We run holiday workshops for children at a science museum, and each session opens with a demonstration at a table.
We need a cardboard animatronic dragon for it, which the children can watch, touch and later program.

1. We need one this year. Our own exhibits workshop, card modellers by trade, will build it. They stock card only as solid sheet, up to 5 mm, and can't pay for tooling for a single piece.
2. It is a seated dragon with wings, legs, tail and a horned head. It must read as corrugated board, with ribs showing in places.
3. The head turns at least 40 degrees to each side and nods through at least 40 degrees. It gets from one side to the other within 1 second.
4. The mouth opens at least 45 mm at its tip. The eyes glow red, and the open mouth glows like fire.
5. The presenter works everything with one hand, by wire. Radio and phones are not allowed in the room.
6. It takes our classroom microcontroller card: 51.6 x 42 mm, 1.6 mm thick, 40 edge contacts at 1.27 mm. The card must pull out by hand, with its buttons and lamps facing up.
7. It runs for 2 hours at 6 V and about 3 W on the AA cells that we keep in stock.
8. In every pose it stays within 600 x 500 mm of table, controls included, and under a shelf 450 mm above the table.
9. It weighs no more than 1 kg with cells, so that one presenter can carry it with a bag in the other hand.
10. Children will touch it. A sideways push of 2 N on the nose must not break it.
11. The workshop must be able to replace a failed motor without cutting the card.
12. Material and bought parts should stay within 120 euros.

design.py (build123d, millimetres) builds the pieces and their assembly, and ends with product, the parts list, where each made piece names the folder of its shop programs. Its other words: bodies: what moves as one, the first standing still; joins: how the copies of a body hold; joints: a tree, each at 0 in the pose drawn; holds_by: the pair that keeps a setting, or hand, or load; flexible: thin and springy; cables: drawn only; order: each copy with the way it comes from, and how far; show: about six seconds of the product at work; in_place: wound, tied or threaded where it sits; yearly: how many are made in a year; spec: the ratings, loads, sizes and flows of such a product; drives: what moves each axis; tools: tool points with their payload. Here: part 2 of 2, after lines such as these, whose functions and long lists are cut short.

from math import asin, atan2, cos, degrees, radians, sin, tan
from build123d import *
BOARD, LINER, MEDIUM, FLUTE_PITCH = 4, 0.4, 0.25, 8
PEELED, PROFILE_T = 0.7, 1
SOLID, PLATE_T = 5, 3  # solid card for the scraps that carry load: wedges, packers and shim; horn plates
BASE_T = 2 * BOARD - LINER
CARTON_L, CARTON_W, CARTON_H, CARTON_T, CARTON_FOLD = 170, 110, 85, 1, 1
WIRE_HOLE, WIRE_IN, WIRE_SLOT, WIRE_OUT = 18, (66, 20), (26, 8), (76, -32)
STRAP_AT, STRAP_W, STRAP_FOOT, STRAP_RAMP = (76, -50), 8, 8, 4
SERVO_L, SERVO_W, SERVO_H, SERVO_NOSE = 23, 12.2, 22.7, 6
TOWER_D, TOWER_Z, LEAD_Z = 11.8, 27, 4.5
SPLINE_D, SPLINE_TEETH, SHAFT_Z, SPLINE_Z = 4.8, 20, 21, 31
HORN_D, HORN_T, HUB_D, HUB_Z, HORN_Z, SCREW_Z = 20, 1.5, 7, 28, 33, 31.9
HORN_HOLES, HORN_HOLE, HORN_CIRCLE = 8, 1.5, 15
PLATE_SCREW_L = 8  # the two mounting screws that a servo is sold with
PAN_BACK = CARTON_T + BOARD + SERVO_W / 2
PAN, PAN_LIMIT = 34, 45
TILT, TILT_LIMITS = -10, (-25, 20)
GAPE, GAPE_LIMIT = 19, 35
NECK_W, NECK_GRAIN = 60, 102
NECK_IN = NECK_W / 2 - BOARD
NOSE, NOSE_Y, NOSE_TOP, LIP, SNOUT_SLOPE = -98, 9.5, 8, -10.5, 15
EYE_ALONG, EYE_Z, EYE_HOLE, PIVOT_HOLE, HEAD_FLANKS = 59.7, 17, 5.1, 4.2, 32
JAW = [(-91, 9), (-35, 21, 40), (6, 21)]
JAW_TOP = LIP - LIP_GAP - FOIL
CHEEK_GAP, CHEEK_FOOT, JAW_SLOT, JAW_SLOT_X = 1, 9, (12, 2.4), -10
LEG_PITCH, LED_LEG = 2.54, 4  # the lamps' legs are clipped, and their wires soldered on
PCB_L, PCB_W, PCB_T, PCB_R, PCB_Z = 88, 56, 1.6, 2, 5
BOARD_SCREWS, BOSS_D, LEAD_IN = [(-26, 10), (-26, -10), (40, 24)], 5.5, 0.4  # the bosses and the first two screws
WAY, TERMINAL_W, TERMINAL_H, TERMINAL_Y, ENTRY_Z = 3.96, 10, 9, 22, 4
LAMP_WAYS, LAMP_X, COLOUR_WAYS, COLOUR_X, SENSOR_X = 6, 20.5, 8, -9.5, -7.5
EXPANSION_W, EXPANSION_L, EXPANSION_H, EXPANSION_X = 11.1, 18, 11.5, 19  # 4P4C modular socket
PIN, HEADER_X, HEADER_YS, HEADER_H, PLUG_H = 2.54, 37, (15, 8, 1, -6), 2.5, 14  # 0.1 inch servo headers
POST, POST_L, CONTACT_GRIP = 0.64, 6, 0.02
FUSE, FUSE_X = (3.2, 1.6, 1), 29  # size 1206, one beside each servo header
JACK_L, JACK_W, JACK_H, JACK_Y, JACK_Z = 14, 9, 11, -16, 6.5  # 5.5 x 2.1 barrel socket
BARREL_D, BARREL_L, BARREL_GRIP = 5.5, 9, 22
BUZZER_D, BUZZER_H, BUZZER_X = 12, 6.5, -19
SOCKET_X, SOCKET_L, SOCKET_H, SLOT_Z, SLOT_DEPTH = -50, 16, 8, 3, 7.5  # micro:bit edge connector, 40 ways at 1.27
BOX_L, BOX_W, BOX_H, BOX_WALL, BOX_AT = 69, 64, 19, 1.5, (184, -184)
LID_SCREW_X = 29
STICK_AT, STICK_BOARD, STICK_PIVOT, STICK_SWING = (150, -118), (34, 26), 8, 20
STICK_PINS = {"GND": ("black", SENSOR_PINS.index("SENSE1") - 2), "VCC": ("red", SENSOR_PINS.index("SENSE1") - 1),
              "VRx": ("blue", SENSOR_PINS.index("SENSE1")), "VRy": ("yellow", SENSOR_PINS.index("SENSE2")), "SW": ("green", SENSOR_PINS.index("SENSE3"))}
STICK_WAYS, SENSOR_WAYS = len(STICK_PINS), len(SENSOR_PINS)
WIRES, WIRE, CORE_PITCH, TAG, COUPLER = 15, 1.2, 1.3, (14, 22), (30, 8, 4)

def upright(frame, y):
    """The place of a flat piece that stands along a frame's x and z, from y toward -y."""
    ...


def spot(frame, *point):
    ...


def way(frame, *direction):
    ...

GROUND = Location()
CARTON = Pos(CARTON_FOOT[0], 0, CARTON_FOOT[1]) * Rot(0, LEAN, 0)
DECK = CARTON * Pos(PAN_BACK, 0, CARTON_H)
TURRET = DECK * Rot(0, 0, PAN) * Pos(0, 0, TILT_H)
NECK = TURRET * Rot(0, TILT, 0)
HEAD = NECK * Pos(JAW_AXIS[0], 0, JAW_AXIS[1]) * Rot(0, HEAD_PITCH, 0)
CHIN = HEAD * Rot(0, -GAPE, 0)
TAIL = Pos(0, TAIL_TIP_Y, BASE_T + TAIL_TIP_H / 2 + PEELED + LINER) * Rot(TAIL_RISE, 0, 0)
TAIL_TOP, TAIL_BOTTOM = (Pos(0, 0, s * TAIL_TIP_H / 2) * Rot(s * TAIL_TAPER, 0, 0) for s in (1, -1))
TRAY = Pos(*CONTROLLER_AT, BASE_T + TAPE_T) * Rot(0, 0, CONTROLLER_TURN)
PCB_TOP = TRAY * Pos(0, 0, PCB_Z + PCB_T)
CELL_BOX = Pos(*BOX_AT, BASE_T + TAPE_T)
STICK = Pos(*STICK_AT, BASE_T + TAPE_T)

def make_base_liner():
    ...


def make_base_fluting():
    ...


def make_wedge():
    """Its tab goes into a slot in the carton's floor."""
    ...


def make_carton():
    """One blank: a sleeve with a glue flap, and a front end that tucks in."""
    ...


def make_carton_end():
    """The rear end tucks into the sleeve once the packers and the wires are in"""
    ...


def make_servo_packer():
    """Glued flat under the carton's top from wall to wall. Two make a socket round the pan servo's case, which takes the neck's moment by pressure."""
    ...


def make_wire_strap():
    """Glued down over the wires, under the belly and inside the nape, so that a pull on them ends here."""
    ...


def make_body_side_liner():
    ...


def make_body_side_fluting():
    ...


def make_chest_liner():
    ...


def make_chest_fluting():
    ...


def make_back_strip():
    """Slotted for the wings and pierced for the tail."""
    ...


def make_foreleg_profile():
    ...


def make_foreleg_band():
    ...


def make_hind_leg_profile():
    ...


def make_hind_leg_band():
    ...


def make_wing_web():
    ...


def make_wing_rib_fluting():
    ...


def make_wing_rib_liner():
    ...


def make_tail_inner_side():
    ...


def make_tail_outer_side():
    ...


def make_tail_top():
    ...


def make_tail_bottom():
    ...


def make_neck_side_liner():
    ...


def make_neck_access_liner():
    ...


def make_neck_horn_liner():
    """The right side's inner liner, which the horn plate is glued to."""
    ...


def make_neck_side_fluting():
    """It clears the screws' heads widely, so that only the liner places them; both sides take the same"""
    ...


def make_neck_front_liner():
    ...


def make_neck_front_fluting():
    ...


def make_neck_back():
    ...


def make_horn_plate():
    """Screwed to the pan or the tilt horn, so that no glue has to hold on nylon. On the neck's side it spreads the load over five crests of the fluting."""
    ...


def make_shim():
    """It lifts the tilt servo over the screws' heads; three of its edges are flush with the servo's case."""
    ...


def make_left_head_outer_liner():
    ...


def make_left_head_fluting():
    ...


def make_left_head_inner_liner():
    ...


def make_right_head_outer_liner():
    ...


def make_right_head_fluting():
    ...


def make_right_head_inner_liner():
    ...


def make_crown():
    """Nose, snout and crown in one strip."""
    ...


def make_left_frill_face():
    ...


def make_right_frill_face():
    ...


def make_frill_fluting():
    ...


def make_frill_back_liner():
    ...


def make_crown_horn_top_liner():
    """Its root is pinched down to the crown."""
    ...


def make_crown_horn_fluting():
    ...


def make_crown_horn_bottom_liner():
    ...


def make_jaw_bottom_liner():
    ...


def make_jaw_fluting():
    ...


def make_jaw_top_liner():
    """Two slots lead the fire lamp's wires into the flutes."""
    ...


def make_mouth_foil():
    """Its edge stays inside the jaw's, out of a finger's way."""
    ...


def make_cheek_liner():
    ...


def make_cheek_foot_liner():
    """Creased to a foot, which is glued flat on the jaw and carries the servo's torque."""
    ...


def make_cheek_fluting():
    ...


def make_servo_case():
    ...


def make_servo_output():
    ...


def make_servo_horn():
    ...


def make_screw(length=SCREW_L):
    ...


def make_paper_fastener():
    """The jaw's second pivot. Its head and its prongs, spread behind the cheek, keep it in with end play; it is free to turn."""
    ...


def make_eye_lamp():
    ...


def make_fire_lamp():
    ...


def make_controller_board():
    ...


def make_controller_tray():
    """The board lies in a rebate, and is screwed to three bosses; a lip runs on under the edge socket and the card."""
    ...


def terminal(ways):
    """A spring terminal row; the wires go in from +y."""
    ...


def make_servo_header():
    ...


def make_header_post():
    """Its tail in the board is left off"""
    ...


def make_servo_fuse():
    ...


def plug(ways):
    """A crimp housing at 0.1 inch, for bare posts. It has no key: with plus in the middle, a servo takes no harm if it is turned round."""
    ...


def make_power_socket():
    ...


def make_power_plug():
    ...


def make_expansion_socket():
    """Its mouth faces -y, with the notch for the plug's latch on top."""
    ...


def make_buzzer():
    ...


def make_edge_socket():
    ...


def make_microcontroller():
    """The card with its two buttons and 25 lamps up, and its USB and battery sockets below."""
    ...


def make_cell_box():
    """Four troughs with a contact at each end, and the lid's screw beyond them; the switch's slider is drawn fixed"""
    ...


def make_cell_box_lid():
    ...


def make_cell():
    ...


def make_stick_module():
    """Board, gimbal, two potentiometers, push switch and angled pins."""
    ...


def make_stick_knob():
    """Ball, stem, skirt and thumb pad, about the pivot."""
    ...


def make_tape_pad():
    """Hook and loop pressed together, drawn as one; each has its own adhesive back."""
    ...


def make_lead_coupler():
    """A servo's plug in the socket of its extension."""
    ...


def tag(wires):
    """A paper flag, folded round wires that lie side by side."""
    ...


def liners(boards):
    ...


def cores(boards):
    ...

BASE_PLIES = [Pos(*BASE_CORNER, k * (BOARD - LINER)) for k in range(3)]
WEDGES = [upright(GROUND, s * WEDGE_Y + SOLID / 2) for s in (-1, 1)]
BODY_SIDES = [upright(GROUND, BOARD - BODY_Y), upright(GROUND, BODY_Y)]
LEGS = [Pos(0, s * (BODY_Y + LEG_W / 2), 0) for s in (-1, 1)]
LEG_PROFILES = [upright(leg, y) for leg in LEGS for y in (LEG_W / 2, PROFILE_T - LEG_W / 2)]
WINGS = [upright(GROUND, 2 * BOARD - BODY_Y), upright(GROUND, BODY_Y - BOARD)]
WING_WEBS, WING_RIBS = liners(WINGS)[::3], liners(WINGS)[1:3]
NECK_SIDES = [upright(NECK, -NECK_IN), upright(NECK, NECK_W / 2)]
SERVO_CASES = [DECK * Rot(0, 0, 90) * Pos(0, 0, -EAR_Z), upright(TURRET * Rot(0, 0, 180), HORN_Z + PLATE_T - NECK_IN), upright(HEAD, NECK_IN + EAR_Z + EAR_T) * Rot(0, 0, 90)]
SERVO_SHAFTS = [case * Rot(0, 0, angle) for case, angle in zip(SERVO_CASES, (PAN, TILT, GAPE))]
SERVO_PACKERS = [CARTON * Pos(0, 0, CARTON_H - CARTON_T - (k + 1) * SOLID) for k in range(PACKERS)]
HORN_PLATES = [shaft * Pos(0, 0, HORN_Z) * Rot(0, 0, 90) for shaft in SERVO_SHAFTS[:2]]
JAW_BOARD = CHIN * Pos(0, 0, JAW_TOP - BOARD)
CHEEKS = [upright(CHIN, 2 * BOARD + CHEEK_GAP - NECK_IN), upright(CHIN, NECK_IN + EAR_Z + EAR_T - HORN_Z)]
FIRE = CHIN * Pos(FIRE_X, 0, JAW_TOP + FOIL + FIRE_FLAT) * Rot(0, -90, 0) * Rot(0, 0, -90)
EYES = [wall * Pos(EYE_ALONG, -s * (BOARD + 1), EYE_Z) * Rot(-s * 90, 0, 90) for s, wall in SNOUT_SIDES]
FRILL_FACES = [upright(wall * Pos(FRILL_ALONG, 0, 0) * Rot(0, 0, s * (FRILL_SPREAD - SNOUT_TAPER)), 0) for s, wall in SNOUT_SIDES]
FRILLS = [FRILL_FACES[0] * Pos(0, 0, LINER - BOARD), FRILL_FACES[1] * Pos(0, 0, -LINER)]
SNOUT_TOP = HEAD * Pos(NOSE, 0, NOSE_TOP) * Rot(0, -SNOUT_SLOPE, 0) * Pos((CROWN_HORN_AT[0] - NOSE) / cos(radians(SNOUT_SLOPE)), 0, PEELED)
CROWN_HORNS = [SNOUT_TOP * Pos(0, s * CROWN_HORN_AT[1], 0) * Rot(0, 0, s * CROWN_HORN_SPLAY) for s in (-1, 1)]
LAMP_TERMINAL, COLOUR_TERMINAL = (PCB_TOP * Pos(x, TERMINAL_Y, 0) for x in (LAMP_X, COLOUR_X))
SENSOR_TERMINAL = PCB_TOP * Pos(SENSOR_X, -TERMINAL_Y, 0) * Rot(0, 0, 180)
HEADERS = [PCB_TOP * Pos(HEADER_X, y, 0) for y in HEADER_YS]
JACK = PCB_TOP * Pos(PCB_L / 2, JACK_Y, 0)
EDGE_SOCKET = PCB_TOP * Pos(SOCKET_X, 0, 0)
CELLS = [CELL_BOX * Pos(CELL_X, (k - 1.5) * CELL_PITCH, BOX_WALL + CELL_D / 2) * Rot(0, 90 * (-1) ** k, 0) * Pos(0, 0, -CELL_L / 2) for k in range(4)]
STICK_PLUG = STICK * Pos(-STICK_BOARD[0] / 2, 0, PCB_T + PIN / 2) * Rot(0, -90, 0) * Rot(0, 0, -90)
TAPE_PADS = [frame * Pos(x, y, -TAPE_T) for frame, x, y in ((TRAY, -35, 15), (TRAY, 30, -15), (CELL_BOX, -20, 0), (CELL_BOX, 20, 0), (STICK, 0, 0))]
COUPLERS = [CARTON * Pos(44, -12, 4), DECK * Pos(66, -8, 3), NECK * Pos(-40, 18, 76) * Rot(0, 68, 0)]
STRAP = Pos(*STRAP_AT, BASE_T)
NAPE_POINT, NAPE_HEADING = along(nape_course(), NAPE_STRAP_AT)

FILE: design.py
NAPE_STRAP = NECK * Plane((NAPE_POINT.X, 0, NAPE_POINT.Y), x_dir=(0, 1, 0), z_dir=(NAPE_HEADING.Y, 0, -NAPE_HEADING.X)).location
LAMP_RUNS = [(-96 - 3 * k, BASE_T + 3 + k) for k in range(LAMP_WAYS)]
WIRE_TAGS = [Pos(x, *run) * Rot(0, 0, 180) * Rot(lean, 0, 0) for x, run, lean in zip((44, 22, 0), LAMP_RUNS[::2], (95, 70, 50))]
LEAD_TAGS = [Pos(82 + 9 * k, -104, 20 + 6 * k) * Rot(0, 0, -90) for k in range(3)]

if __name__ == "__main__":
    base_liner, base_fluting, wedge, servo_packer, wire_strap = make_base_liner(), make_base_fluting(), make_wedge(), make_servo_packer(), make_wire_strap()
    body_side_liner, body_side_fluting = make_body_side_liner(), make_body_side_fluting()
    foreleg_profile, foreleg_band, hind_leg_profile, hind_leg_band = make_foreleg_profile(), make_foreleg_band(), make_hind_leg_profile(), make_hind_leg_band()
    wing_web, wing_rib_fluting, wing_rib_liner = make_wing_web(), make_wing_rib_fluting(), make_wing_rib_liner()
    neck_side_liner, neck_side_fluting, horn_plate, plate_screw = make_neck_side_liner(), make_neck_side_fluting(), make_horn_plate(), make_screw(PLATE_SCREW_L)
    frill_fluting, frill_back_liner = make_frill_fluting(), make_frill_back_liner()
    crown_horn_top, crown_horn_fluting, crown_horn_bottom = make_crown_horn_top_liner(), make_crown_horn_fluting(), make_crown_horn_bottom_liner()
    cheek_foot_liner, cheek_fluting, cheek_liner = make_cheek_foot_liner(), make_cheek_fluting(), make_cheek_liner()
    servo_case, servo_output, servo_horn, screw = make_servo_case(), make_servo_output(), make_servo_horn(), make_screw()
    eye_lamp, servo_header, header_post, servo_plug, cell = make_eye_lamp(), make_servo_header(), make_header_post(), plug(3), make_cell()
    lead_coupler, wire_tag, lead_tag, servo_fuse, tape_pad = make_lead_coupler(), tag(1), tag(3), make_servo_fuse(), make_tape_pad()
    assembly = Compound(children=[
        *[at * base_liner for at in BASE_PLIES[:2]],  # Base liner
        *[at * base_fluting for at in cores(BASE_PLIES[:2])],  # Base fluting
        BASE_PLIES[2] * base_liner,  # Base top liner-1
        *[at * wedge for at in WEDGES],  # Wedge
        CARTON * make_carton(),  # Carton-1
        CARTON * make_carton_end(),  # Carton end-1
        *[at * servo_packer for at in SERVO_PACKERS],  # Servo packer
        *[at * wire_strap for at in (STRAP, NAPE_STRAP)],  # Wire strap
        *[at * body_side_liner for at in liners(BODY_SIDES)],  # Body side liner
        *[at * body_side_fluting for at in cores(BODY_SIDES)],  # Body side fluting
        GROUND * make_chest_liner(),  # Chest liner-1
        GROUND * make_chest_fluting(),  # Chest fluting-1
        GROUND * make_back_strip(),  # Back strip-1
        *[at * foreleg_profile for at in LEG_PROFILES],  # Foreleg profile
        *[at * foreleg_band for at in LEGS],  # Foreleg band
        *[at * hind_leg_profile for at in LEG_PROFILES],  # Hind leg profile
        *[at * hind_leg_band for at in LEGS],  # Hind leg band
        *[at * wing_web for at in WING_WEBS],  # Wing web
        *[at * wing_rib_fluting for at in cores(WINGS)],  # Wing rib fluting
        *[at * wing_rib_liner for at in WING_RIBS],  # Wing rib liner
        TAIL * TAIL_TOP * make_tail_top(),  # Tail top-1
        TAIL * TAIL_BOTTOM * Pos(0, 0, -PEELED) * make_tail_bottom(),  # Tail bottom-1
        TAIL * make_tail_inner_side(),  # Tail inner side-1
        TAIL * make_tail_outer_side(),  # Tail outer side-1
        *[at * neck_side_liner for at in liners(NECK_SIDES)[:2]],  # Neck side liner
        liners(NECK_SIDES)[2] * make_neck_access_liner(),  # Neck access liner-1
        liners(NECK_SIDES)[3] * make_neck_horn_liner(),  # Neck horn liner-1
        *[at * neck_side_fluting for at in cores(NECK_SIDES)],  # Neck side fluting
        NECK * make_neck_front_liner(),  # Neck front liner-1
        NECK * make_neck_front_fluting(),  # Neck front fluting-1
        NECK * make_neck_back(),  # Neck back-1
        *[at * horn_plate for at in HORN_PLATES],  # Horn plate
        *[at * Pos(s * HORN_CIRCLE / 2, 0, PLATE_T) * plate_screw for at in HORN_PLATES for s in (-1, 1)],  # Plate screw
        TURRET * Pos(0, 0, -SOLID - SERVO_W / 2) * make_shim(),  # Shim-1
        HEAD * make_left_head_outer_liner(),  # Left head outer liner-1
        HEAD * make_left_head_fluting(),  # Left head fluting-1
        HEAD * make_left_head_inner_liner(),  # Left head inner liner-1
        HEAD * make_right_head_outer_liner(),  # Right head outer liner-1
        HEAD * make_right_head_fluting(),  # Right head fluting-1
        HEAD * make_right_head_inner_liner(),  # Right head inner liner-1
        HEAD * make_crown(),  # Crown-1
        FRILL_FACES[0] * make_left_frill_face(),  # Left frill face-1
        FRILL_FACES[1] * make_right_frill_face(),  # Right frill face-1
        *[at * frill_fluting for at in cores(FRILLS)],  # Frill fluting
        *[at * frill_back_liner for at in liners(FRILLS)[::3]],  # Frill back liner
        *[at * crown_horn_bottom for at in CROWN_HORNS],  # Crown horn bottom liner
        *[at * crown_horn_fluting for at in cores(CROWN_HORNS)],  # Crown horn fluting
        *[at * crown_horn_top for at in CROWN_HORNS],  # Crown horn top liner
        JAW_BOARD * make_jaw_bottom_liner(),  # Jaw bottom liner-1
        JAW_BOARD * Pos(0, 0, LINER) * make_jaw_fluting(),  # Jaw fluting-1
        JAW_BOARD * Pos(0, 0, BOARD - LINER) * make_jaw_top_liner(),  # Jaw top liner-1
        JAW_BOARD * Pos(0, 0, BOARD) * make_mouth_foil(),  # Mouth foil-1
        *[at * cheek_foot_liner for at in CHEEKS],  # Cheek foot liner
        *[at * cheek_liner for at in liners(CHEEKS)[1::2]],  # Cheek liner
        *[at * cheek_fluting for at in cores(CHEEKS)],  # Cheek fluting
        upright(HEAD, -NECK_IN) * make_paper_fastener(),  # Paper fastener-1
        SERVO_CASES[0] * servo_case,  # Pan servo case-1
        *[at * servo_case for at in SERVO_CASES[1:]],  # Servo case
        SERVO_SHAFTS[0] * servo_output,  # Pan servo output-1
        *[at * servo_output for at in SERVO_SHAFTS[1:]],  # Servo output
        *[at * servo_horn for at in SERVO_SHAFTS],  # Servo horn
        *[at * Pos(0, 0, SCREW_Z) * screw for at in SERVO_SHAFTS],  # Horn screw
        *[at * eye_lamp for at in EYES],  # Eye LED
        FIRE * make_fire_lamp(),  # Fire LED-1
        TRAY * make_controller_tray(),  # Controller tray-1
        TRAY * Pos(0, 0, PCB_Z) * make_controller_board(),  # Controller board-1
        *[PCB_TOP * Pos(x, y, 0) * screw for x, y in BOARD_SCREWS],  # Board screw
        LAMP_TERMINAL * terminal(LAMP_WAYS),  # Lamp terminal-1
        COLOUR_TERMINAL * terminal(COLOUR_WAYS),  # Colour lamp terminal-1
        SENSOR_TERMINAL * terminal(SENSOR_WAYS),  # Sensor terminal-1
        *[at * servo_header for at in HEADERS],  # Servo header
        *[PCB_TOP * Pos(FUSE_X, y, 0) * servo_fuse for y in HEADER_YS],  # Servo fuse
        *[at * Pos(x, 0, 0) * header_post for at in HEADERS for x in (-PIN, 0, PIN)],  # Header post
        *[at * Pos(0, 0, HEADER_H) * servo_plug for at in HEADERS[:3]],  # Servo plug
        JACK * make_power_socket(),  # Power socket-1
        JACK * Pos(0, 0, JACK_Z) * make_power_plug(),  # Power plug-1
        PCB_TOP * Pos(EXPANSION_X, -PCB_W / 2, 0) * make_expansion_socket(),  # Expansion socket-1
        PCB_TOP * Pos(BUZZER_X, 0, 0) * make_buzzer(),  # Buzzer-1
        EDGE_SOCKET * make_edge_socket(),  # Edge socket-1
        EDGE_SOCKET * Pos(SLOT_DEPTH, 0, SLOT_Z) * make_microcontroller(),  # Microcontroller-1
        CELL_BOX * make_cell_box(),  # Cell box-1
        *[at * cell for at in CELLS],  # Cell
        CELL_BOX * Pos(0, 0, BOX_H - BOX_WALL) * make_cell_box_lid(),  # Cell box lid-1
        CELL_BOX * Pos(LID_SCREW_X, 0, BOX_H) * screw,  # Lid screw-1
        STICK * make_stick_module(),  # Joystick module-1
        STICK * Pos(0, 0, STICK_PIVOT) * make_stick_knob(),  # Joystick knob-1
        STICK_PLUG * plug(STICK_WAYS),  # Joystick plug-1
        *[at * tape_pad for at in TAPE_PADS],  # Tape pad
        *[at * lead_coupler for at in COUPLERS],  # Lead coupler
        *[at * wire_tag for at in WIRE_TAGS],  # Wire tag
        *[at * lead_tag for at in LEAD_TAGS],  # Lead tag
    ])


# ---- Wiring

def point(body, frame, at, heading=None):
    return [body, spot(frame, *at)] + ([way(frame, *heading)] if heading else [])


def through(frame, length, y, body="body"):
    """A straight run through a fitting on the lead."""
    return [point(body, frame, (s * (length / 2 + 2), y, 0), (1, 0, 0)) for s in (-1, 1)]


def ribbon(frame, rows, side, lift=0):
    """One of several wires that lie side by side, to the left of a level course; a row is x, y, z and the heading in degrees."""
    return [point("body", frame, (x - side * sin(radians(a)), y + side * cos(radians(a)), z + lift), (cos(radians(a)), sin(radians(a)), 0)) for x, y, z, a in rows]


def down_the_neck(k, start=0):
    """The head's nine wires lie in a row under the nape's strap, and leave the neck on its centre plane, so that neither side sweeps over them."""
    y = CORE_PITCH * (k - 4)
    inside = [point("neck", NECK, (x, y, z)) for x, z in ((-40, 112), (-24, 80), (-9, 50))[start:]]
    strap = [point("neck", NAPE_STRAP, (y, s * (STRAP_W / 2 + 1), WIRE / 2), (0, 1, 0)) for s in (-1, 1)]
    side, lift = CORE_PITCH * (k // 3 - 1), CORE_PITCH * (k % 3 - 1)
    return [*inside, *strap, point("neck", NECK, (24, y, 2)), point("neck", NECK, (28, y, -10)), *into_the_carton([(52, 2, 6, 0), (70, 3, 5, 0), (80, 12, 5, 90)], side, lift)]


def into_the_carton(loop, side, lift):
    """A loose loop under the back strip, which pays out as the neck turns, and down through the carton's hole."""
    return [*ribbon(DECK, [*loop, (67, WIRE_IN[1], 6, 180)], side, lift), point("body", CARTON, (WIRE_IN[0] - lift, WIRE_IN[1] - side, CARTON_H - 3), (0, 0, -1))]


def out_of_the_belly(k):
    """The wires leave the carton in a row, and pass under the strap."""
    x = CORE_PITCH * (k - WIRES // 2)
    return [point("body", CARTON, (WIRE_OUT[0] + x, WIRE_OUT[1], 0), (0, 0, -1)), *[point("body", STRAP, (x, s * (STRAP_W / 2 + 1), WIRE / 2), (0, -1, 0)) for s in (1, -1)]]


def entry(block, ways, k):
    return point("body", block, (WAY * (k - (ways - 1) / 2), TERMINAL_W / 2, ENTRY_Z), (0, -1, 0))


def lamp_wire(k):
    """Wires 0 to 3 come from the eyes, 4 and 5 from the fire."""
    leg = (LEG_PITCH * (k % 2 - 0.5), 0, -LED_LEG)
    if k < 4:
        y = 2 * k - 3
        start = [point("neck", EYES[k // 2], leg, (0, 0, -1)), point("neck", HEAD, (-27, y, EYE_Z), (1, 0, 0)), point("neck", HEAD, (12, y, 15))]
    else:
        y, z = FLUTE_PITCH * (4.5 - k), JAW_TOP - LINER - 1.1
        start = [point("jaw", FIRE, leg, (0, 0, -1)), point("jaw", CHIN, (JAW_SLOT_X - 2, y, JAW_TOP + 0.6), (2, 0, -1)), point("jaw", CHIN, (JAW_SLOT_X + 7, y, z), (1, 0, 0)),
                 point("jaw", CHIN, (JAW[2][0] + 1, y, z), (1, 0, 0)), point("neck", HEAD, (19, y + 4, -2), (1, 0, 3)), point("neck", HEAD, (30, y + 7, 6), (1, 0, 0))]
    y, z = LAMP_RUNS[k]
    loop = [point("body", GROUND, (54, y, z), (-1, 0, 0)), point("body", GROUND, (-10, y, z), (-1, 0, 0)), point("body", GROUND, (-44 + 3 * k, -121, z), (0, -1, 0)),
            point("body", GROUND, (-8, -150 + 2 * k, z + 3), (1, 0, 0))]
    return [*start, *down_the_neck(k), *out_of_the_belly(k), *loop, entry(LAMP_TERMINAL, LAMP_WAYS, k)]


def servo_core(k, core):
    """Leads 0, 1 and 2 are those of pan, tilt and jaw; cores 0, 1 and 2 carry pulse, plus and ground. Each has 500 mm of extension beyond its coupler."""
    side, pin = CORE_PITCH * (core - 1), PIN * (core - 1)
    start = point(("body", "turret", "neck")[k], SERVO_CASES[k], (-SERVO_NOSE, -side, LEAD_Z), (-1, 0, 0))
    coupler = through(COUPLERS[k], COUPLER[0], pin, "neck" if k == 2 else "body")
    spare = ribbon(CARTON, [(136, -10, 8, 0), (154, 10, 8, 90), (134, 30, 8, 180), (66, 30, 8, 180), (44, 0, 12, -90), (64, WIRE_OUT[1], 20, 0)], side, 4 * k)
    # The spare of a servo's own 250 mm lead is left off
    if k == 0:
        inside = [point("body", CARTON, (PAN_BACK + side, -18, CARTON_H / 2), (0, 0, -1)), *coupler, *spare]
    elif k == 1:
        inside = [point("turret", TURRET, (15, side - 3, -4)), point("turret", TURRET, (26, side, -21), (1, 0, -1)), *coupler,
                  *into_the_carton([(90, 8, 3.5, 90)], -CORE_PITCH * 2, side), *spare]
    else:
        inside = [point("neck", HEAD, (3 + side, 33, -14), (0, -1, 0)), point("neck", HEAD, (13, 23.5 + side, -12.5), (1, 0, 0)), point("neck", HEAD, (27, 21 + side, -12.5)),
                  *coupler, *down_the_neck(LAMP_WAYS + core, 2)]
    return [start, *inside, *out_of_the_belly(LAMP_WAYS + 3 * k + core), *through(LEAD_TAGS[k], TAG[0], side),
            point("body", HEADERS[k], (14 + side, 3, 32 - side)), *[point("body", HEADERS[k], (pin, 0, HEADER_H + z), (0, 0, -1)) for z in (PLUG_H + 1, POST_L)]]


def stick_wire(k, socket):
    """Long enough for the stick to be held in the hand."""
    start = [point("body", STICK_PLUG, (PIN * (k - 2), 0, z), (0, 0, 1)) for z in (POST_L, PLUG_H + 1)]
    coil = [(104, -140, 24, -90), (104, -176, 32, -90), (130, -202, 34, 0), (156, -176, 37, 90), (130, -150, 40, 180), (104, -182, 38, -100), (82, -238, 26, 200)]
    return [*start, *ribbon(GROUND, coil, CORE_PITCH * (k - 2)), entry(SENSOR_TERMINAL, SENSOR_WAYS, socket)]


def power_lead():
    loop = ribbon(GROUND, [(165, -140, 14, 35), (196, -113, 12, 0)], 0)
    return [point("body", JACK, (BARREL_GRIP, 0, JACK_Z), (1, 0, 0)), *loop, point("body", CELL_BOX, (LID_SCREW_X, BOX_W / 2, BOX_H / 2), (0, -1, 0))]


def cable(colour, route, d=WIRE):
    return {"d": d, "finish": f"{colour} plastic", "through": route}


# ---- Boards and the order of work

def copies(name, *numbers):
    return [f"{name}-{n}" for n in numbers or (1,)]


def plies(name, n):
    return [f"{name} liner-{2 * n - 1}", f"{name} fluting-{n}", f"{name} liner-{2 * n}"]


def put(what, frame=GROUND, side=(0, 0, 1), travel=40):
    return {"put": [what] if isinstance(what, str) else what, "from": way(frame, *side), "travel": travel}


def glued(one, others):
    return [[one, other, "glue"] for other in others]


LEFT, RIGHT, UP, DOWN, FRONT, REAR = (0, -1, 0), (0, 1, 0), (0, 0, 1), (0, 0, -1), (-1, 0, 0), (1, 0, 0)
LAMINATES = {
    "base": (GROUND, ["Base liner-1", "Base fluting-1", "Base liner-2", "Base fluting-2", "Base top liner-1"]),
    **{f"body side {n}": (at, plies("Body side", n)) for n, at in enumerate(BODY_SIDES, 1)},
    **{f"cheek {n}": (at, [f"Cheek foot liner-{n}", f"Cheek fluting-{n}", f"Cheek liner-{n}"]) for n, at in enumerate(CHEEKS, 1)},
    "chest": (Rot(0, -60, 0), ["Chest liner-1", "Chest fluting-1"]),
    "left wing": (WINGS[0], ["Wing web-1", "Wing rib fluting-1", "Wing rib liner-1"]),
    "right wing": (WINGS[1], ["Wing rib liner-2", "Wing rib fluting-2", "Wing web-2"]),
    "left neck side": (NECK_SIDES[0], plies("Neck side", 1)),
    "right neck side": (NECK_SIDES[1], ["Neck access liner-1", "Neck side fluting-2", "Neck horn liner-1"]),
    "neck front": (NECK * Rot(0, -110, 0), ["Neck front liner-1", "Neck front fluting-1"]),
    "left head side": (upright(HEAD, 0), ["Left head inner liner-1", "Left head fluting-1", "Left head outer liner-1"]),
    "right head side": (upright(HEAD, 0), ["Right head outer liner-1", "Right head fluting-1", "Right head inner liner-1"]),
    "left frill": (FRILLS[0], ["Frill back liner-1", "Frill fluting-1", "Left frill face-1"]),
    "right frill": (FRILLS[1], ["Right frill face-1", "Frill fluting-2", "Frill back liner-2"]),
    **{f"crown horn {n}": (at, [f"Crown horn bottom liner-{n}", f"Crown horn fluting-{n}", f"Crown horn top liner-{n}"]) for n, at in enumerate(CROWN_HORNS, 1)},
    "jaw plate": (JAW_BOARD, ["Jaw bottom liner-1", "Jaw fluting-1", "Jaw top liner-1", "Mouth foil-1"]),
}
BOARD_PARTS = ["Lamp terminal-1", "Colour lamp terminal-1", "Sensor terminal-1", "Power socket-1", "Expansion socket-1", "Buzzer-1", "Edge socket-1", *copies("Servo fuse", 1, 2, 3, 4)]
POSTS = {n: copies("Header post", 3 * n - 2, 3 * n - 1, 3 * n) for n in (1, 2, 3, 4)}


def laminated(*names):
    return [copy for name in names for copy in LAMINATES[name][1]]


def plated(n):
    return [f"Horn plate-{n}", *copies("Plate screw", 2 * n - 1, 2 * n)]


def plate_steps(n):
    return {"group": f"horn {n}", "steps": [{"put": [f"Servo horn-{n}"]}, put(plated(n)[:1], HORN_PLATES[n - 1], UP, 10), put(plated(n)[1:], HORN_PLATES[n - 1], UP, 12)]}


def horn_screw(n):
    return put(f"Horn screw-{n}", SERVO_SHAFTS[n - 1], UP, 20)


def turning(n):
    return [servo(n)[1], f"Servo horn-{n}", f"Horn screw-{n}"]


def servo(n):
    """Servo 1 is the pan servo, a piece of its own for its metal gears."""
    return ["Pan servo case-1", "Pan servo output-1"] if n == 1 else [f"Servo case-{n - 1}", f"Servo output-{n - 1}"]


def leg_steps(name, n):
    return {"group": f"{name.lower()} box {n}", "steps": [{"put": [f"{name} band-{n}"]}, put(f"{name} profile-{2 * n - 1}", side=RIGHT), put(f"{name} profile-{2 * n}", side=LEFT)]}


def steered(pan, tilt):
    """The neck follows the thumb stick."""
    return {"pan": pan - PAN, "tilt": tilt - TILT, "stick.tilt": round(0.3 * pan), "stick.lean": round(0.5 * tilt)}


KRAFT, BLACK = "#b88f62 card", "black paint"
KRAFT_PIECES = ["Base liner", "Base fluting", "Body side liner", "Body side fluting", "Chest liner", "Chest fluting", "Back strip", "Foreleg profile", "Foreleg band",
                "Hind leg profile", "Hind leg band", "Wing web", "Wing rib fluting", "Wing rib liner", "Tail top", "Tail bottom", "Tail inner side", "Tail outer side",
                "Neck horn liner", "Neck access liner", "Neck side liner", "Neck side fluting", "Neck front liner", "Neck front fluting", "Neck back", "Horn plate", "Shim",
                "Left head outer liner", "Left head fluting", "Left head inner liner", "Right head outer liner", "Right head fluting", "Right head inner liner", "Crown",
                "Left frill face", "Right frill face", "Frill fluting", "Frill back liner", "Crown horn bottom liner", "Crown horn fluting", "Crown horn top liner",
                "Jaw bottom liner", "Jaw fluting", "Jaw top liner", "Cheek liner", "Cheek fluting", "Cheek foot liner", "Servo packer", "Carton end"]
BLACK_PIECES = ["Base top liner", "Wedge", "Carton", "Wire strap"]
SERVO = "9 g micro servo 4.8-6 V, 0.18 N m, 262:1 spur gearbox, with potentiometer and driver"
PAN_SERVO = "metal-geared micro servo 4.8-6 V, 0.18 N m, spur gearbox, with potentiometer and driver, in the case size of the 9 g class"
JOYSTICK = "thumb joystick module KY-023 (pins GND, VCC, VRx, VRy, SW), two 10k potentiometers and push switch, spring centred"
SERVO_RATING = {"rated": 0.09, "peak": 0.18, "speed": 500, "brake": False}  # peak is the class's stall torque, and rated half of it

product = {
    "name": "Cardboard animatronic dragon",
    "yearly": 1,  # a craft one-off
    "pieces": {
        **{name: {"folder": name.lower().replace(" ", "_"), "material": "card", "finish": BLACK if name in BLACK_PIECES else KRAFT} for name in KRAFT_PIECES + BLACK_PIECES},
        "Mouth foil": {"folder": "mouth_foil", "material": "aluminium 1050-H14", "finish": "aluminium"},
        "Controller tray": {"folder": "controller_tray", "material": "PETG", "finish": "#19b5b0 plastic"},
        "Controller board": {"folder": "controller_board", "material": "FR4", "finish": "#17191b plastic"},
        "Pan servo case": {"bought": PAN_SERVO, "finish": "#2447b5 plastic", "material": "ABS", "grams": 12},
        "Pan servo output": {"bought": PAN_SERVO, "finish": "brass", "material": "brass C260", "grams": 1.4},
        "Servo case": {"bought": SERVO, "finish": "#2447b5 plastic", "material": "ABS", "grams": 8.5},
        "Servo output": {"bought": SERVO, "finish": "white plastic", "material": "acetal (POM)", "grams": 0.5},
        "Servo horn": {"bought": "round micro servo horn 20 mm, 20 teeth", "finish": "white plastic", "material": "PA6", "grams": 0.6},
        "Horn screw": {"bought": "TAPPING 2x6"},  # the pan servo's is the machine screw that it is sold with, drawn like the others
        "Plate screw": {"bought": "TAPPING 2x8"},
        "Paper fastener": {"bought": "split-pin paper fastener 19 mm", "finish": "brass", "material": "brass C260", "grams": 0.5, "flexible": True},
        "Eye LED": {"bought": "LED 5", "finish": "red plastic"},
        "Fire LED": {"bought": "LED 10 mm yellow, 2 V 20 mA", "finish": "yellow plastic", "material": "PC", "grams": 1},
        "Board screw": {"bought": "TAPPING 2x6"},
        "Lamp terminal": {"bought": "spring terminal block 3.96 mm, 6 ways", "finish": "#f2d21b plastic", "material": "PA6", "grams": 3},
        "Colour lamp terminal": {"bought": "spring terminal block 3.96 mm, 8 ways", "finish": "#6fd08a plastic", "material": "PA6", "grams": 4},
        "Sensor terminal": {"bought": "spring terminal block 3.96 mm, 9 ways", "finish": "#1d7fe0 plastic", "material": "PA6", "grams": 4.5},
        "Servo header": {"bought": "pin header 2.54 mm, 3 ways, 3 A", "finish": "black plastic", "material": "PBT-GF30", "grams": 0.1},
        "Servo fuse": {"bought": "resettable fuse 1206, holds 0.25 A, trips at 0.5 A", "finish": "black plastic", "material": "FR4", "grams": 0.02},
        "Header post": {"bought": "pin header 2.54 mm, 3 ways, 3 A", "finish": "brass", "material": "brass C260", "grams": 0.03},
        "Servo plug": {"bought": "servo plug 2.54 mm, 3 ways, on a 500 mm extension lead", "finish": "black plastic", "material": "PA6", "grams": 0.5},
        "Lead coupler": {"bought": "servo plug and socket on the lead, 3 ways", "finish": "black plastic", "material": "PA6", "grams": 1.5},
        "Power socket": {"bought": "barrel socket 5.5 x 2.1, 3 A", "finish": "black plastic", "material": "PBT-GF30", "grams": 1.5},
        "Power plug": {"bought": "barrel plug 5.5 x 2.1 on the cell box's lead", "finish": "black plastic", "material": "PVC", "grams": 4},
        "Expansion socket": {"bought": "modular socket 4P4C, angled", "finish": "black plastic", "material": "PBT-GF30", "grams": 2},
        "Buzzer": {"bought": "piezo buzzer 12 mm, 3 V", "finish": "black plastic", "material": "PBT-GF30", "grams": 0.7},
        "Edge socket": {"bought": "card edge socket, 40 ways at 1.27 mm, angled", "finish": "black plastic", "material": "PBT-GF30", "grams": 5},
        "Microcontroller": {"bought": "micro:bit microcontroller module 3.3 V", "finish": "#1c2430 plastic", "material": "FR4", "grams": 8},
        "Cell box": {"bought": "battery holder for 4 AA, 6 V, with slide switch and lead", "finish": "black plastic", "material": "ABS", "grams": 22},
        "Cell box lid": {"bought": "lid of the battery holder", "finish": "black plastic", "material": "ABS", "grams": 7},
        "Lid screw": {"bought": "TAPPING 2x6"},
        "Cell": {"bought": "CELL AA", "grams": 23},
        "Joystick module": {"bought": JOYSTICK, "finish": "#24282c plastic", "material": "FR4", "grams": 8},
        "Joystick knob": {"bought": JOYSTICK, "finish": "black plastic", "material": "ABS", "grams": 3},
        "Joystick plug": {"bought": "crimp plug 2.54 mm, 5 ways", "finish": "black plastic", "material": "PA6", "grams": 1},
        "Tape pad": {"bought": "self-adhesive hook-and-loop tape 20 mm", "finish": "black plastic", "material": "PA6", "grams": 0.4},
        "Wire tag": {"bought": "paper flag tag for cable", "finish": "white card", "material": "card", "grams": 0.1},
        "Lead tag": {"bought": "paper flag tag for cable", "finish": "white card", "material": "card", "grams": 0.1},
    },
    "bodies": {
        "body": ["Carton-1"],
        "turret": [*turning(1), *plated(1), "Shim-1", "Servo case-1"],
        "neck": [*turning(2), *plated(2), *laminated("left neck side", "right neck side", "neck front", "left head side", "right head side", "left frill", "right frill", "crown horn 1", "crown horn 2"),
                 "Neck back-1", "Wire strap-2", "Crown-1", "Servo case-2", "Paper fastener-1", *copies("Eye LED", 1, 2), "Lead coupler-3"],
        "jaw": [*turning(3), *laminated("jaw plate", "cheek 1", "cheek 2"), "Fire LED-1"],
        "stick": ["Joystick knob-1"],
    },
    "joins": [
        # Plies are laminated with white glue. All else is hot glue, with a bead along each edge joint and on the carton's flaps that is not drawn
        *[[a, b, "glue"] for _, stack in LAMINATES.values() for a, b in zip(stack, stack[1:])],
        *glued("Base top liner-1", copies("Wedge", 1, 2) + copies("Foreleg band", 1, 2) + copies("Hind leg band", 1, 2) + ["Wire strap-1"]),
        *glued("Servo packer-1", ["Carton-1", "Servo packer-2"]), *glued("Carton end-1", ["Carton-1", "Tail inner side-1", "Tail outer side-1"]),
        *glued("Carton-1", copies("Wedge", 1, 2) + copies("Body side liner", 1, 4) + copies("Wing web", 1, 2) + ["Pan servo case-1"]),
        *glued("Chest liner-1", copies("Body side liner", 1, 2, 3, 4)),
        *glued("Back strip-1", copies("Body side liner", 1, 2, 3, 4)),
        *glued("Body side liner-1", ["Wing rib liner-1"]), *glued("Body side liner-4", ["Wing rib liner-2"]),
        *glued("Body side liner-2", ["Foreleg profile-1", "Hind leg profile-1"]), *glued("Body side liner-3", ["Foreleg profile-4", "Hind leg profile-4"]),
        *[[f"{leg} band-{k // 2 + 1}", f"{leg} profile-{k + 1}", "glue"] for leg in ("Foreleg", "Hind leg") for k in range(4)],
        *[[f"Tail {side} side-1", f"Tail {face}-1", "glue"] for side in ("inner", "outer") for face in ("top", "bottom")],
        *glued("Shim-1", ["Horn plate-1", "Servo case-1"]),
        *glued("Neck horn liner-1", ["Horn plate-2", "Right head outer liner-1"]), *glued("Neck side liner-1", ["Left head outer liner-1"]), *glued("Neck back-1", ["Wire strap-2"]),
        *[join for panel in ("Neck front liner-1", "Neck back-1") for join in glued(panel, ["Neck horn liner-1", "Neck access liner-1", *copies("Neck side liner", 1, 2)])],
        *glued("Crown-1", [f"{side} head {ply} liner-1" for side in ("Left", "Right") for ply in ("outer", "inner")] + copies("Crown horn bottom liner", 1, 2)),
        *glued("Left head outer liner-1", ["Left frill face-1"]), *glued("Right head outer liner-1", ["Right frill face-1", "Servo case-2"]),
        *glued("Left head inner liner-1", ["Eye LED-1"]), *glued("Right head inner liner-1", ["Eye LED-2"]),
        *glued("Jaw top liner-1", copies("Cheek foot liner", 1, 2) + copies("Cheek liner", 1, 2)), *glued("Cheek foot liner-2", ["Servo horn-3"]), *glued("Mouth foil-1", ["Fire LED-1"]),
        *[[part, "Controller board-1", "solder"] for part in BOARD_PARTS],
        ["Microcontroller-1", "Edge socket-1", "press"], ["Power plug-1", "Power socket-1", "press"],
        *[join for n, posts in POSTS.items() for post in posts for join in ([post, f"Servo header-{n}", "press"], [post, "Controller board-1", "solder"])],
        *[[f"Servo plug-{n}", post, "press"] for n in (1, 2, 3) for post in POSTS[n]], ["Joystick plug-1", "Joystick module-1", "press"],
        # The pads hold by their own adhesive
        *[[f"Tape pad-{n}", other, "glue"] for n, held in enumerate(("Controller tray-1", "Controller tray-1", "Cell box-1", "Cell box-1", "Joystick module-1"), 1)
          for other in ("Base top liner-1", held)],
    ],
    "joints": [
        {"name": "pan", "type": "hinge", "on": "body", "moves": "turret", "at": spot(SERVO_CASES[0], 0, 0, TOWER_Z), "axis": way(DECK, *UP), "range": [-PAN_LIMIT - PAN, PAN_LIMIT - PAN]},
        {"name": "tilt", "type": "hinge", "on": "turret", "moves": "neck", "at": spot(SERVO_CASES[1], 0, 0, TOWER_Z), "axis": way(NECK, *RIGHT), "range": [limit - TILT for limit in TILT_LIMITS]},
        {"name": "jaw", "type": "hinge", "on": "neck", "moves": "jaw", "at": spot(SERVO_CASES[2], 0, 0, TOWER_Z), "axis": way(HEAD, *LEFT), "range": [-GAPE, GAPE_LIMIT - GAPE]},
        {"name": "stick", "type": "ball", "on": "body", "moves": "stick", "at": spot(STICK, 0, 0, STICK_PIVOT), "axis": UP,
         "range": [-STICK_SWING, STICK_SWING], "holds_by": ["Joystick module-1", "Joystick knob-1"]},
    ],
    "drives": [{"joint": joint, "by": servo(n), **SERVO_RATING} for n, joint in enumerate(("pan", "tilt", "jaw"), 1)],
    "tools": [{"on": "Crown-1", "at": spot(HEAD, NOSE, 0, 0), "payload_kg": 0}],
    # Rails. 6 V: four AA cells, through the box's slide switch (the only stop), the barrel plug, a resettable fuse and a polarity guard, then a smaller resettable fuse for each, to the servo headers; 0.5 A at work, 2 A at peak.
    # 3.3 V: the controller's regulator, 0.1 A, for the PWM driver and the lamps.
    # 3 V: from that through a Schottky diode, 40 mA, for the microcontroller, whose USB supply so can't reach the driver or the servos; on through 47 ohm, against shorts, to the joystick.
    # Pan, tilt and jaw servos, each with its own H-bridge and potentiometer: headers 1, 2 and 3, by flat three-core leads with extensions, 26 AWG.
    # Left eye, right eye and fire: ports 1, 2 and 3 of the yellow terminal, through resistors on the controller, two wires each.
    # Joystick: GND and VCC from port 1 of the blue terminal; VRx (pan), VRy (tilt) and SW (jaw and fire) to the inputs of ports 1, 2 and 3.
    "cables": [
        *[cable(colour, lamp_wire(k)) for k, colour in enumerate(("orange", "yellow", "green", "blue", "white", "#5b4a86"))],
        *[cable(colour, servo_core(k, core)) for k in range(3) for core, colour in enumerate(("white", "red", "black"))],
        *[cable(colour, stick_wire(k, socket)) for k, (colour, socket) in enumerate(STICK_PINS.values())],
        cable("black", power_lead(), 2.5),
    ],
    # The controller and the cell pack come first: each servo is plugged in and driven to its zero before its horn goes on. A horn sits within half a tooth, 9 degrees;
    # the program trims that, and its limits are found outward from zero. Wires are threaded as their ends are fitted, while the neck's left side and the carton's end are still off.
    # To change a servo, the tilt horn's screw comes out and the neck lifts off; the tilt servo's hot glue is then in the open, with the pan horn's screw beneath it.
    "order": [
        {"group": "controller", "steps": [{"put": ["Controller board-1"]}, put(BOARD_PARTS, travel=15), *[put([f"Servo header-{n}", *posts], travel=15) for n, posts in POSTS.items()],
                                          put("Controller tray-1", side=DOWN, travel=15), put(copies("Board screw", 1, 2, 3), travel=12), put("Microcontroller-1", TRAY, FRONT, 20)]},
        {"group": "cell pack", "steps": [{"put": ["Cell box-1"]}, put(copies("Cell", 1, 2, 3, 4), travel=25), put("Cell box lid-1", travel=10), put("Lid screw-1", travel=12)]},
        *[{"group": name, "steps": [{"put": stack[:1]}, *[put(ply, at, UP, 20) for ply in stack[1:]]]} for name, (at, stack) in LAMINATES.items()],
        *[leg_steps(name, n) for name in ("Foreleg", "Hind leg") for n in (1, 2)], plate_steps(1), plate_steps(2),
        {"group": "tail", "steps": [{"put": ["Tail bottom-1"]}, put("Tail inner side-1", TAIL, UP, 70), put("Tail outer side-1", TAIL, UP, 70), put("Tail top-1", TAIL, UP, 70)]},
        {"group": "lower jaw", "steps": [{"put": ["@jaw plate"]}, put("@cheek 1", CHIN), put("@cheek 2", CHIN), put("Fire LED-1", CHIN)]},
        {"group": "left side with eye", "steps": [{"put": ["@left head side"]}, put("Eye LED-1", EYES[0], DOWN, 12)]},
        {"group": "head", "steps": [
            {"put": ["@right head side"]}, put(servo(3), HEAD, RIGHT), put("Servo horn-3", SERVO_SHAFTS[2], UP, 10), horn_screw(3), put("Eye LED-2", EYES[1], DOWN, 12),
            put("@lower jaw", HEAD, LEFT, 60), put("Crown-1", HEAD, (-1, 0, 1)), put("@left side with eye", HEAD, LEFT),
            {"put": ["Paper fastener-1"], "in_place": "opened"},
            put("@left frill", HEAD, LEFT), put("@right frill", HEAD, RIGHT), put("@crown horn 1", SNOUT_TOP), put("@crown horn 2", SNOUT_TOP)]},
        {"group": "neck and head", "steps": [
            {"put": ["@right neck side"]}, put("@horn 2", NECK, LEFT), put("@neck front", NECK, FRONT, 60), put("Neck back-1", NECK, (2, 0, 1), 60),
            put("@head", HEAD, FRONT, 60), put("Lead coupler-3", NECK, LEFT, 60), {"put": ["Wire strap-2"], "path": [[WIRE * v for v in way(NAPE_STRAP, *UP)], [NECK_W * v for v in way(NECK, *LEFT)]]},
            put("@left neck side", NECK, LEFT)]},

        {"group": "dragon", "steps": [
            {"put": ["Carton-1"]}, *[{"put": [f"Servo packer-{n}"], "path": [[SOLID * v for v in way(CARTON, *DOWN)], [CARTON_L * v for v in way(CARTON, *REAR)]]} for n in (1, 2)],
            put(servo(1), DECK), put("Lead coupler-1", CARTON, (20, 0, 1), CARTON_L), put("@horn 1", DECK), horn_screw(1), put("Shim-1", DECK), put(servo(2), DECK), put("Lead coupler-2", DECK),
            {"put": ["@neck and head"], "path": [[(SPLINE_Z - HUB_Z + 1) * v for v in way(NECK, *RIGHT)], [60 * v for v in way(NECK, -1, 0, 4)]]}, horn_screw(2), put("Carton end-1", CARTON, REAR),
            put("@body side 1", side=LEFT), put("@body side 2", side=RIGHT), put("Wedge-1", CARTON, DOWN), put("Wedge-2", CARTON, DOWN),
            put("@left wing", side=(1, 0, 1), travel=120), put("@right wing", side=(1, 0, 1), travel=120), put("Back strip-1", side=REAR, travel=200),
            put("@tail", side=REAR, travel=60), put("@chest", side=FRONT, travel=60)]},
        {"put": ["@base"]}, put("@dragon"), {"put": ["Wire strap-1"], "path": [[0, 0, 3], [0, -60, 0]]},
        *[put(f"@{leg} box {n}", side=(0, s * 4, 1)) for leg in ("foreleg", "hind leg") for n, s in ((1, -1), (2, 1))],
        put(copies("Tape pad", 1, 2, 3, 4, 5)), put("@controller"), put("@cell pack"), put(["Joystick module-1", "Joystick knob-1"]),
        put(copies("Servo plug", 1, 2, 3), travel=12), put("Power plug-1", TRAY, REAR, 12), put("Joystick plug-1", side=FRONT, travel=10),
        put(copies("Wire tag", 1, 2, 3) + copies("Lead tag", 1, 2, 3)),
    ],
    "show": [
        {"move": {**steered(0, 5), "jaw": -GAPE}, "seconds": 1},
        {"move": steered(-PAN_LIMIT, -20), "seconds": 1},
        {"move": {"jaw": GAPE_LIMIT - GAPE}, "light": True, "seconds": 0.6},
        {"move": {**steered(-10, TILT_LIMITS[1]), "jaw": -GAPE}, "seconds": 0.8},
        {"move": steered(PAN_LIMIT, 0), "seconds": 1},
        {"move": {**steered(15, TILT_LIMITS[0]), "jaw": GAPE_LIMIT - GAPE}, "light": True, "seconds": 0.8},
        {"move": {"pan": 0, "tilt": 0, "jaw": 0, "stick.tilt": 0, "stick.lean": 0}, "seconds": 0.8},
    ],
    # Four alkaline AA cells give about 1 Ah at 0.5 A before the servos weaken.
    "spec": {"grams": 731, "volts": 6, "watts": 3, "run_hours": 2},
}
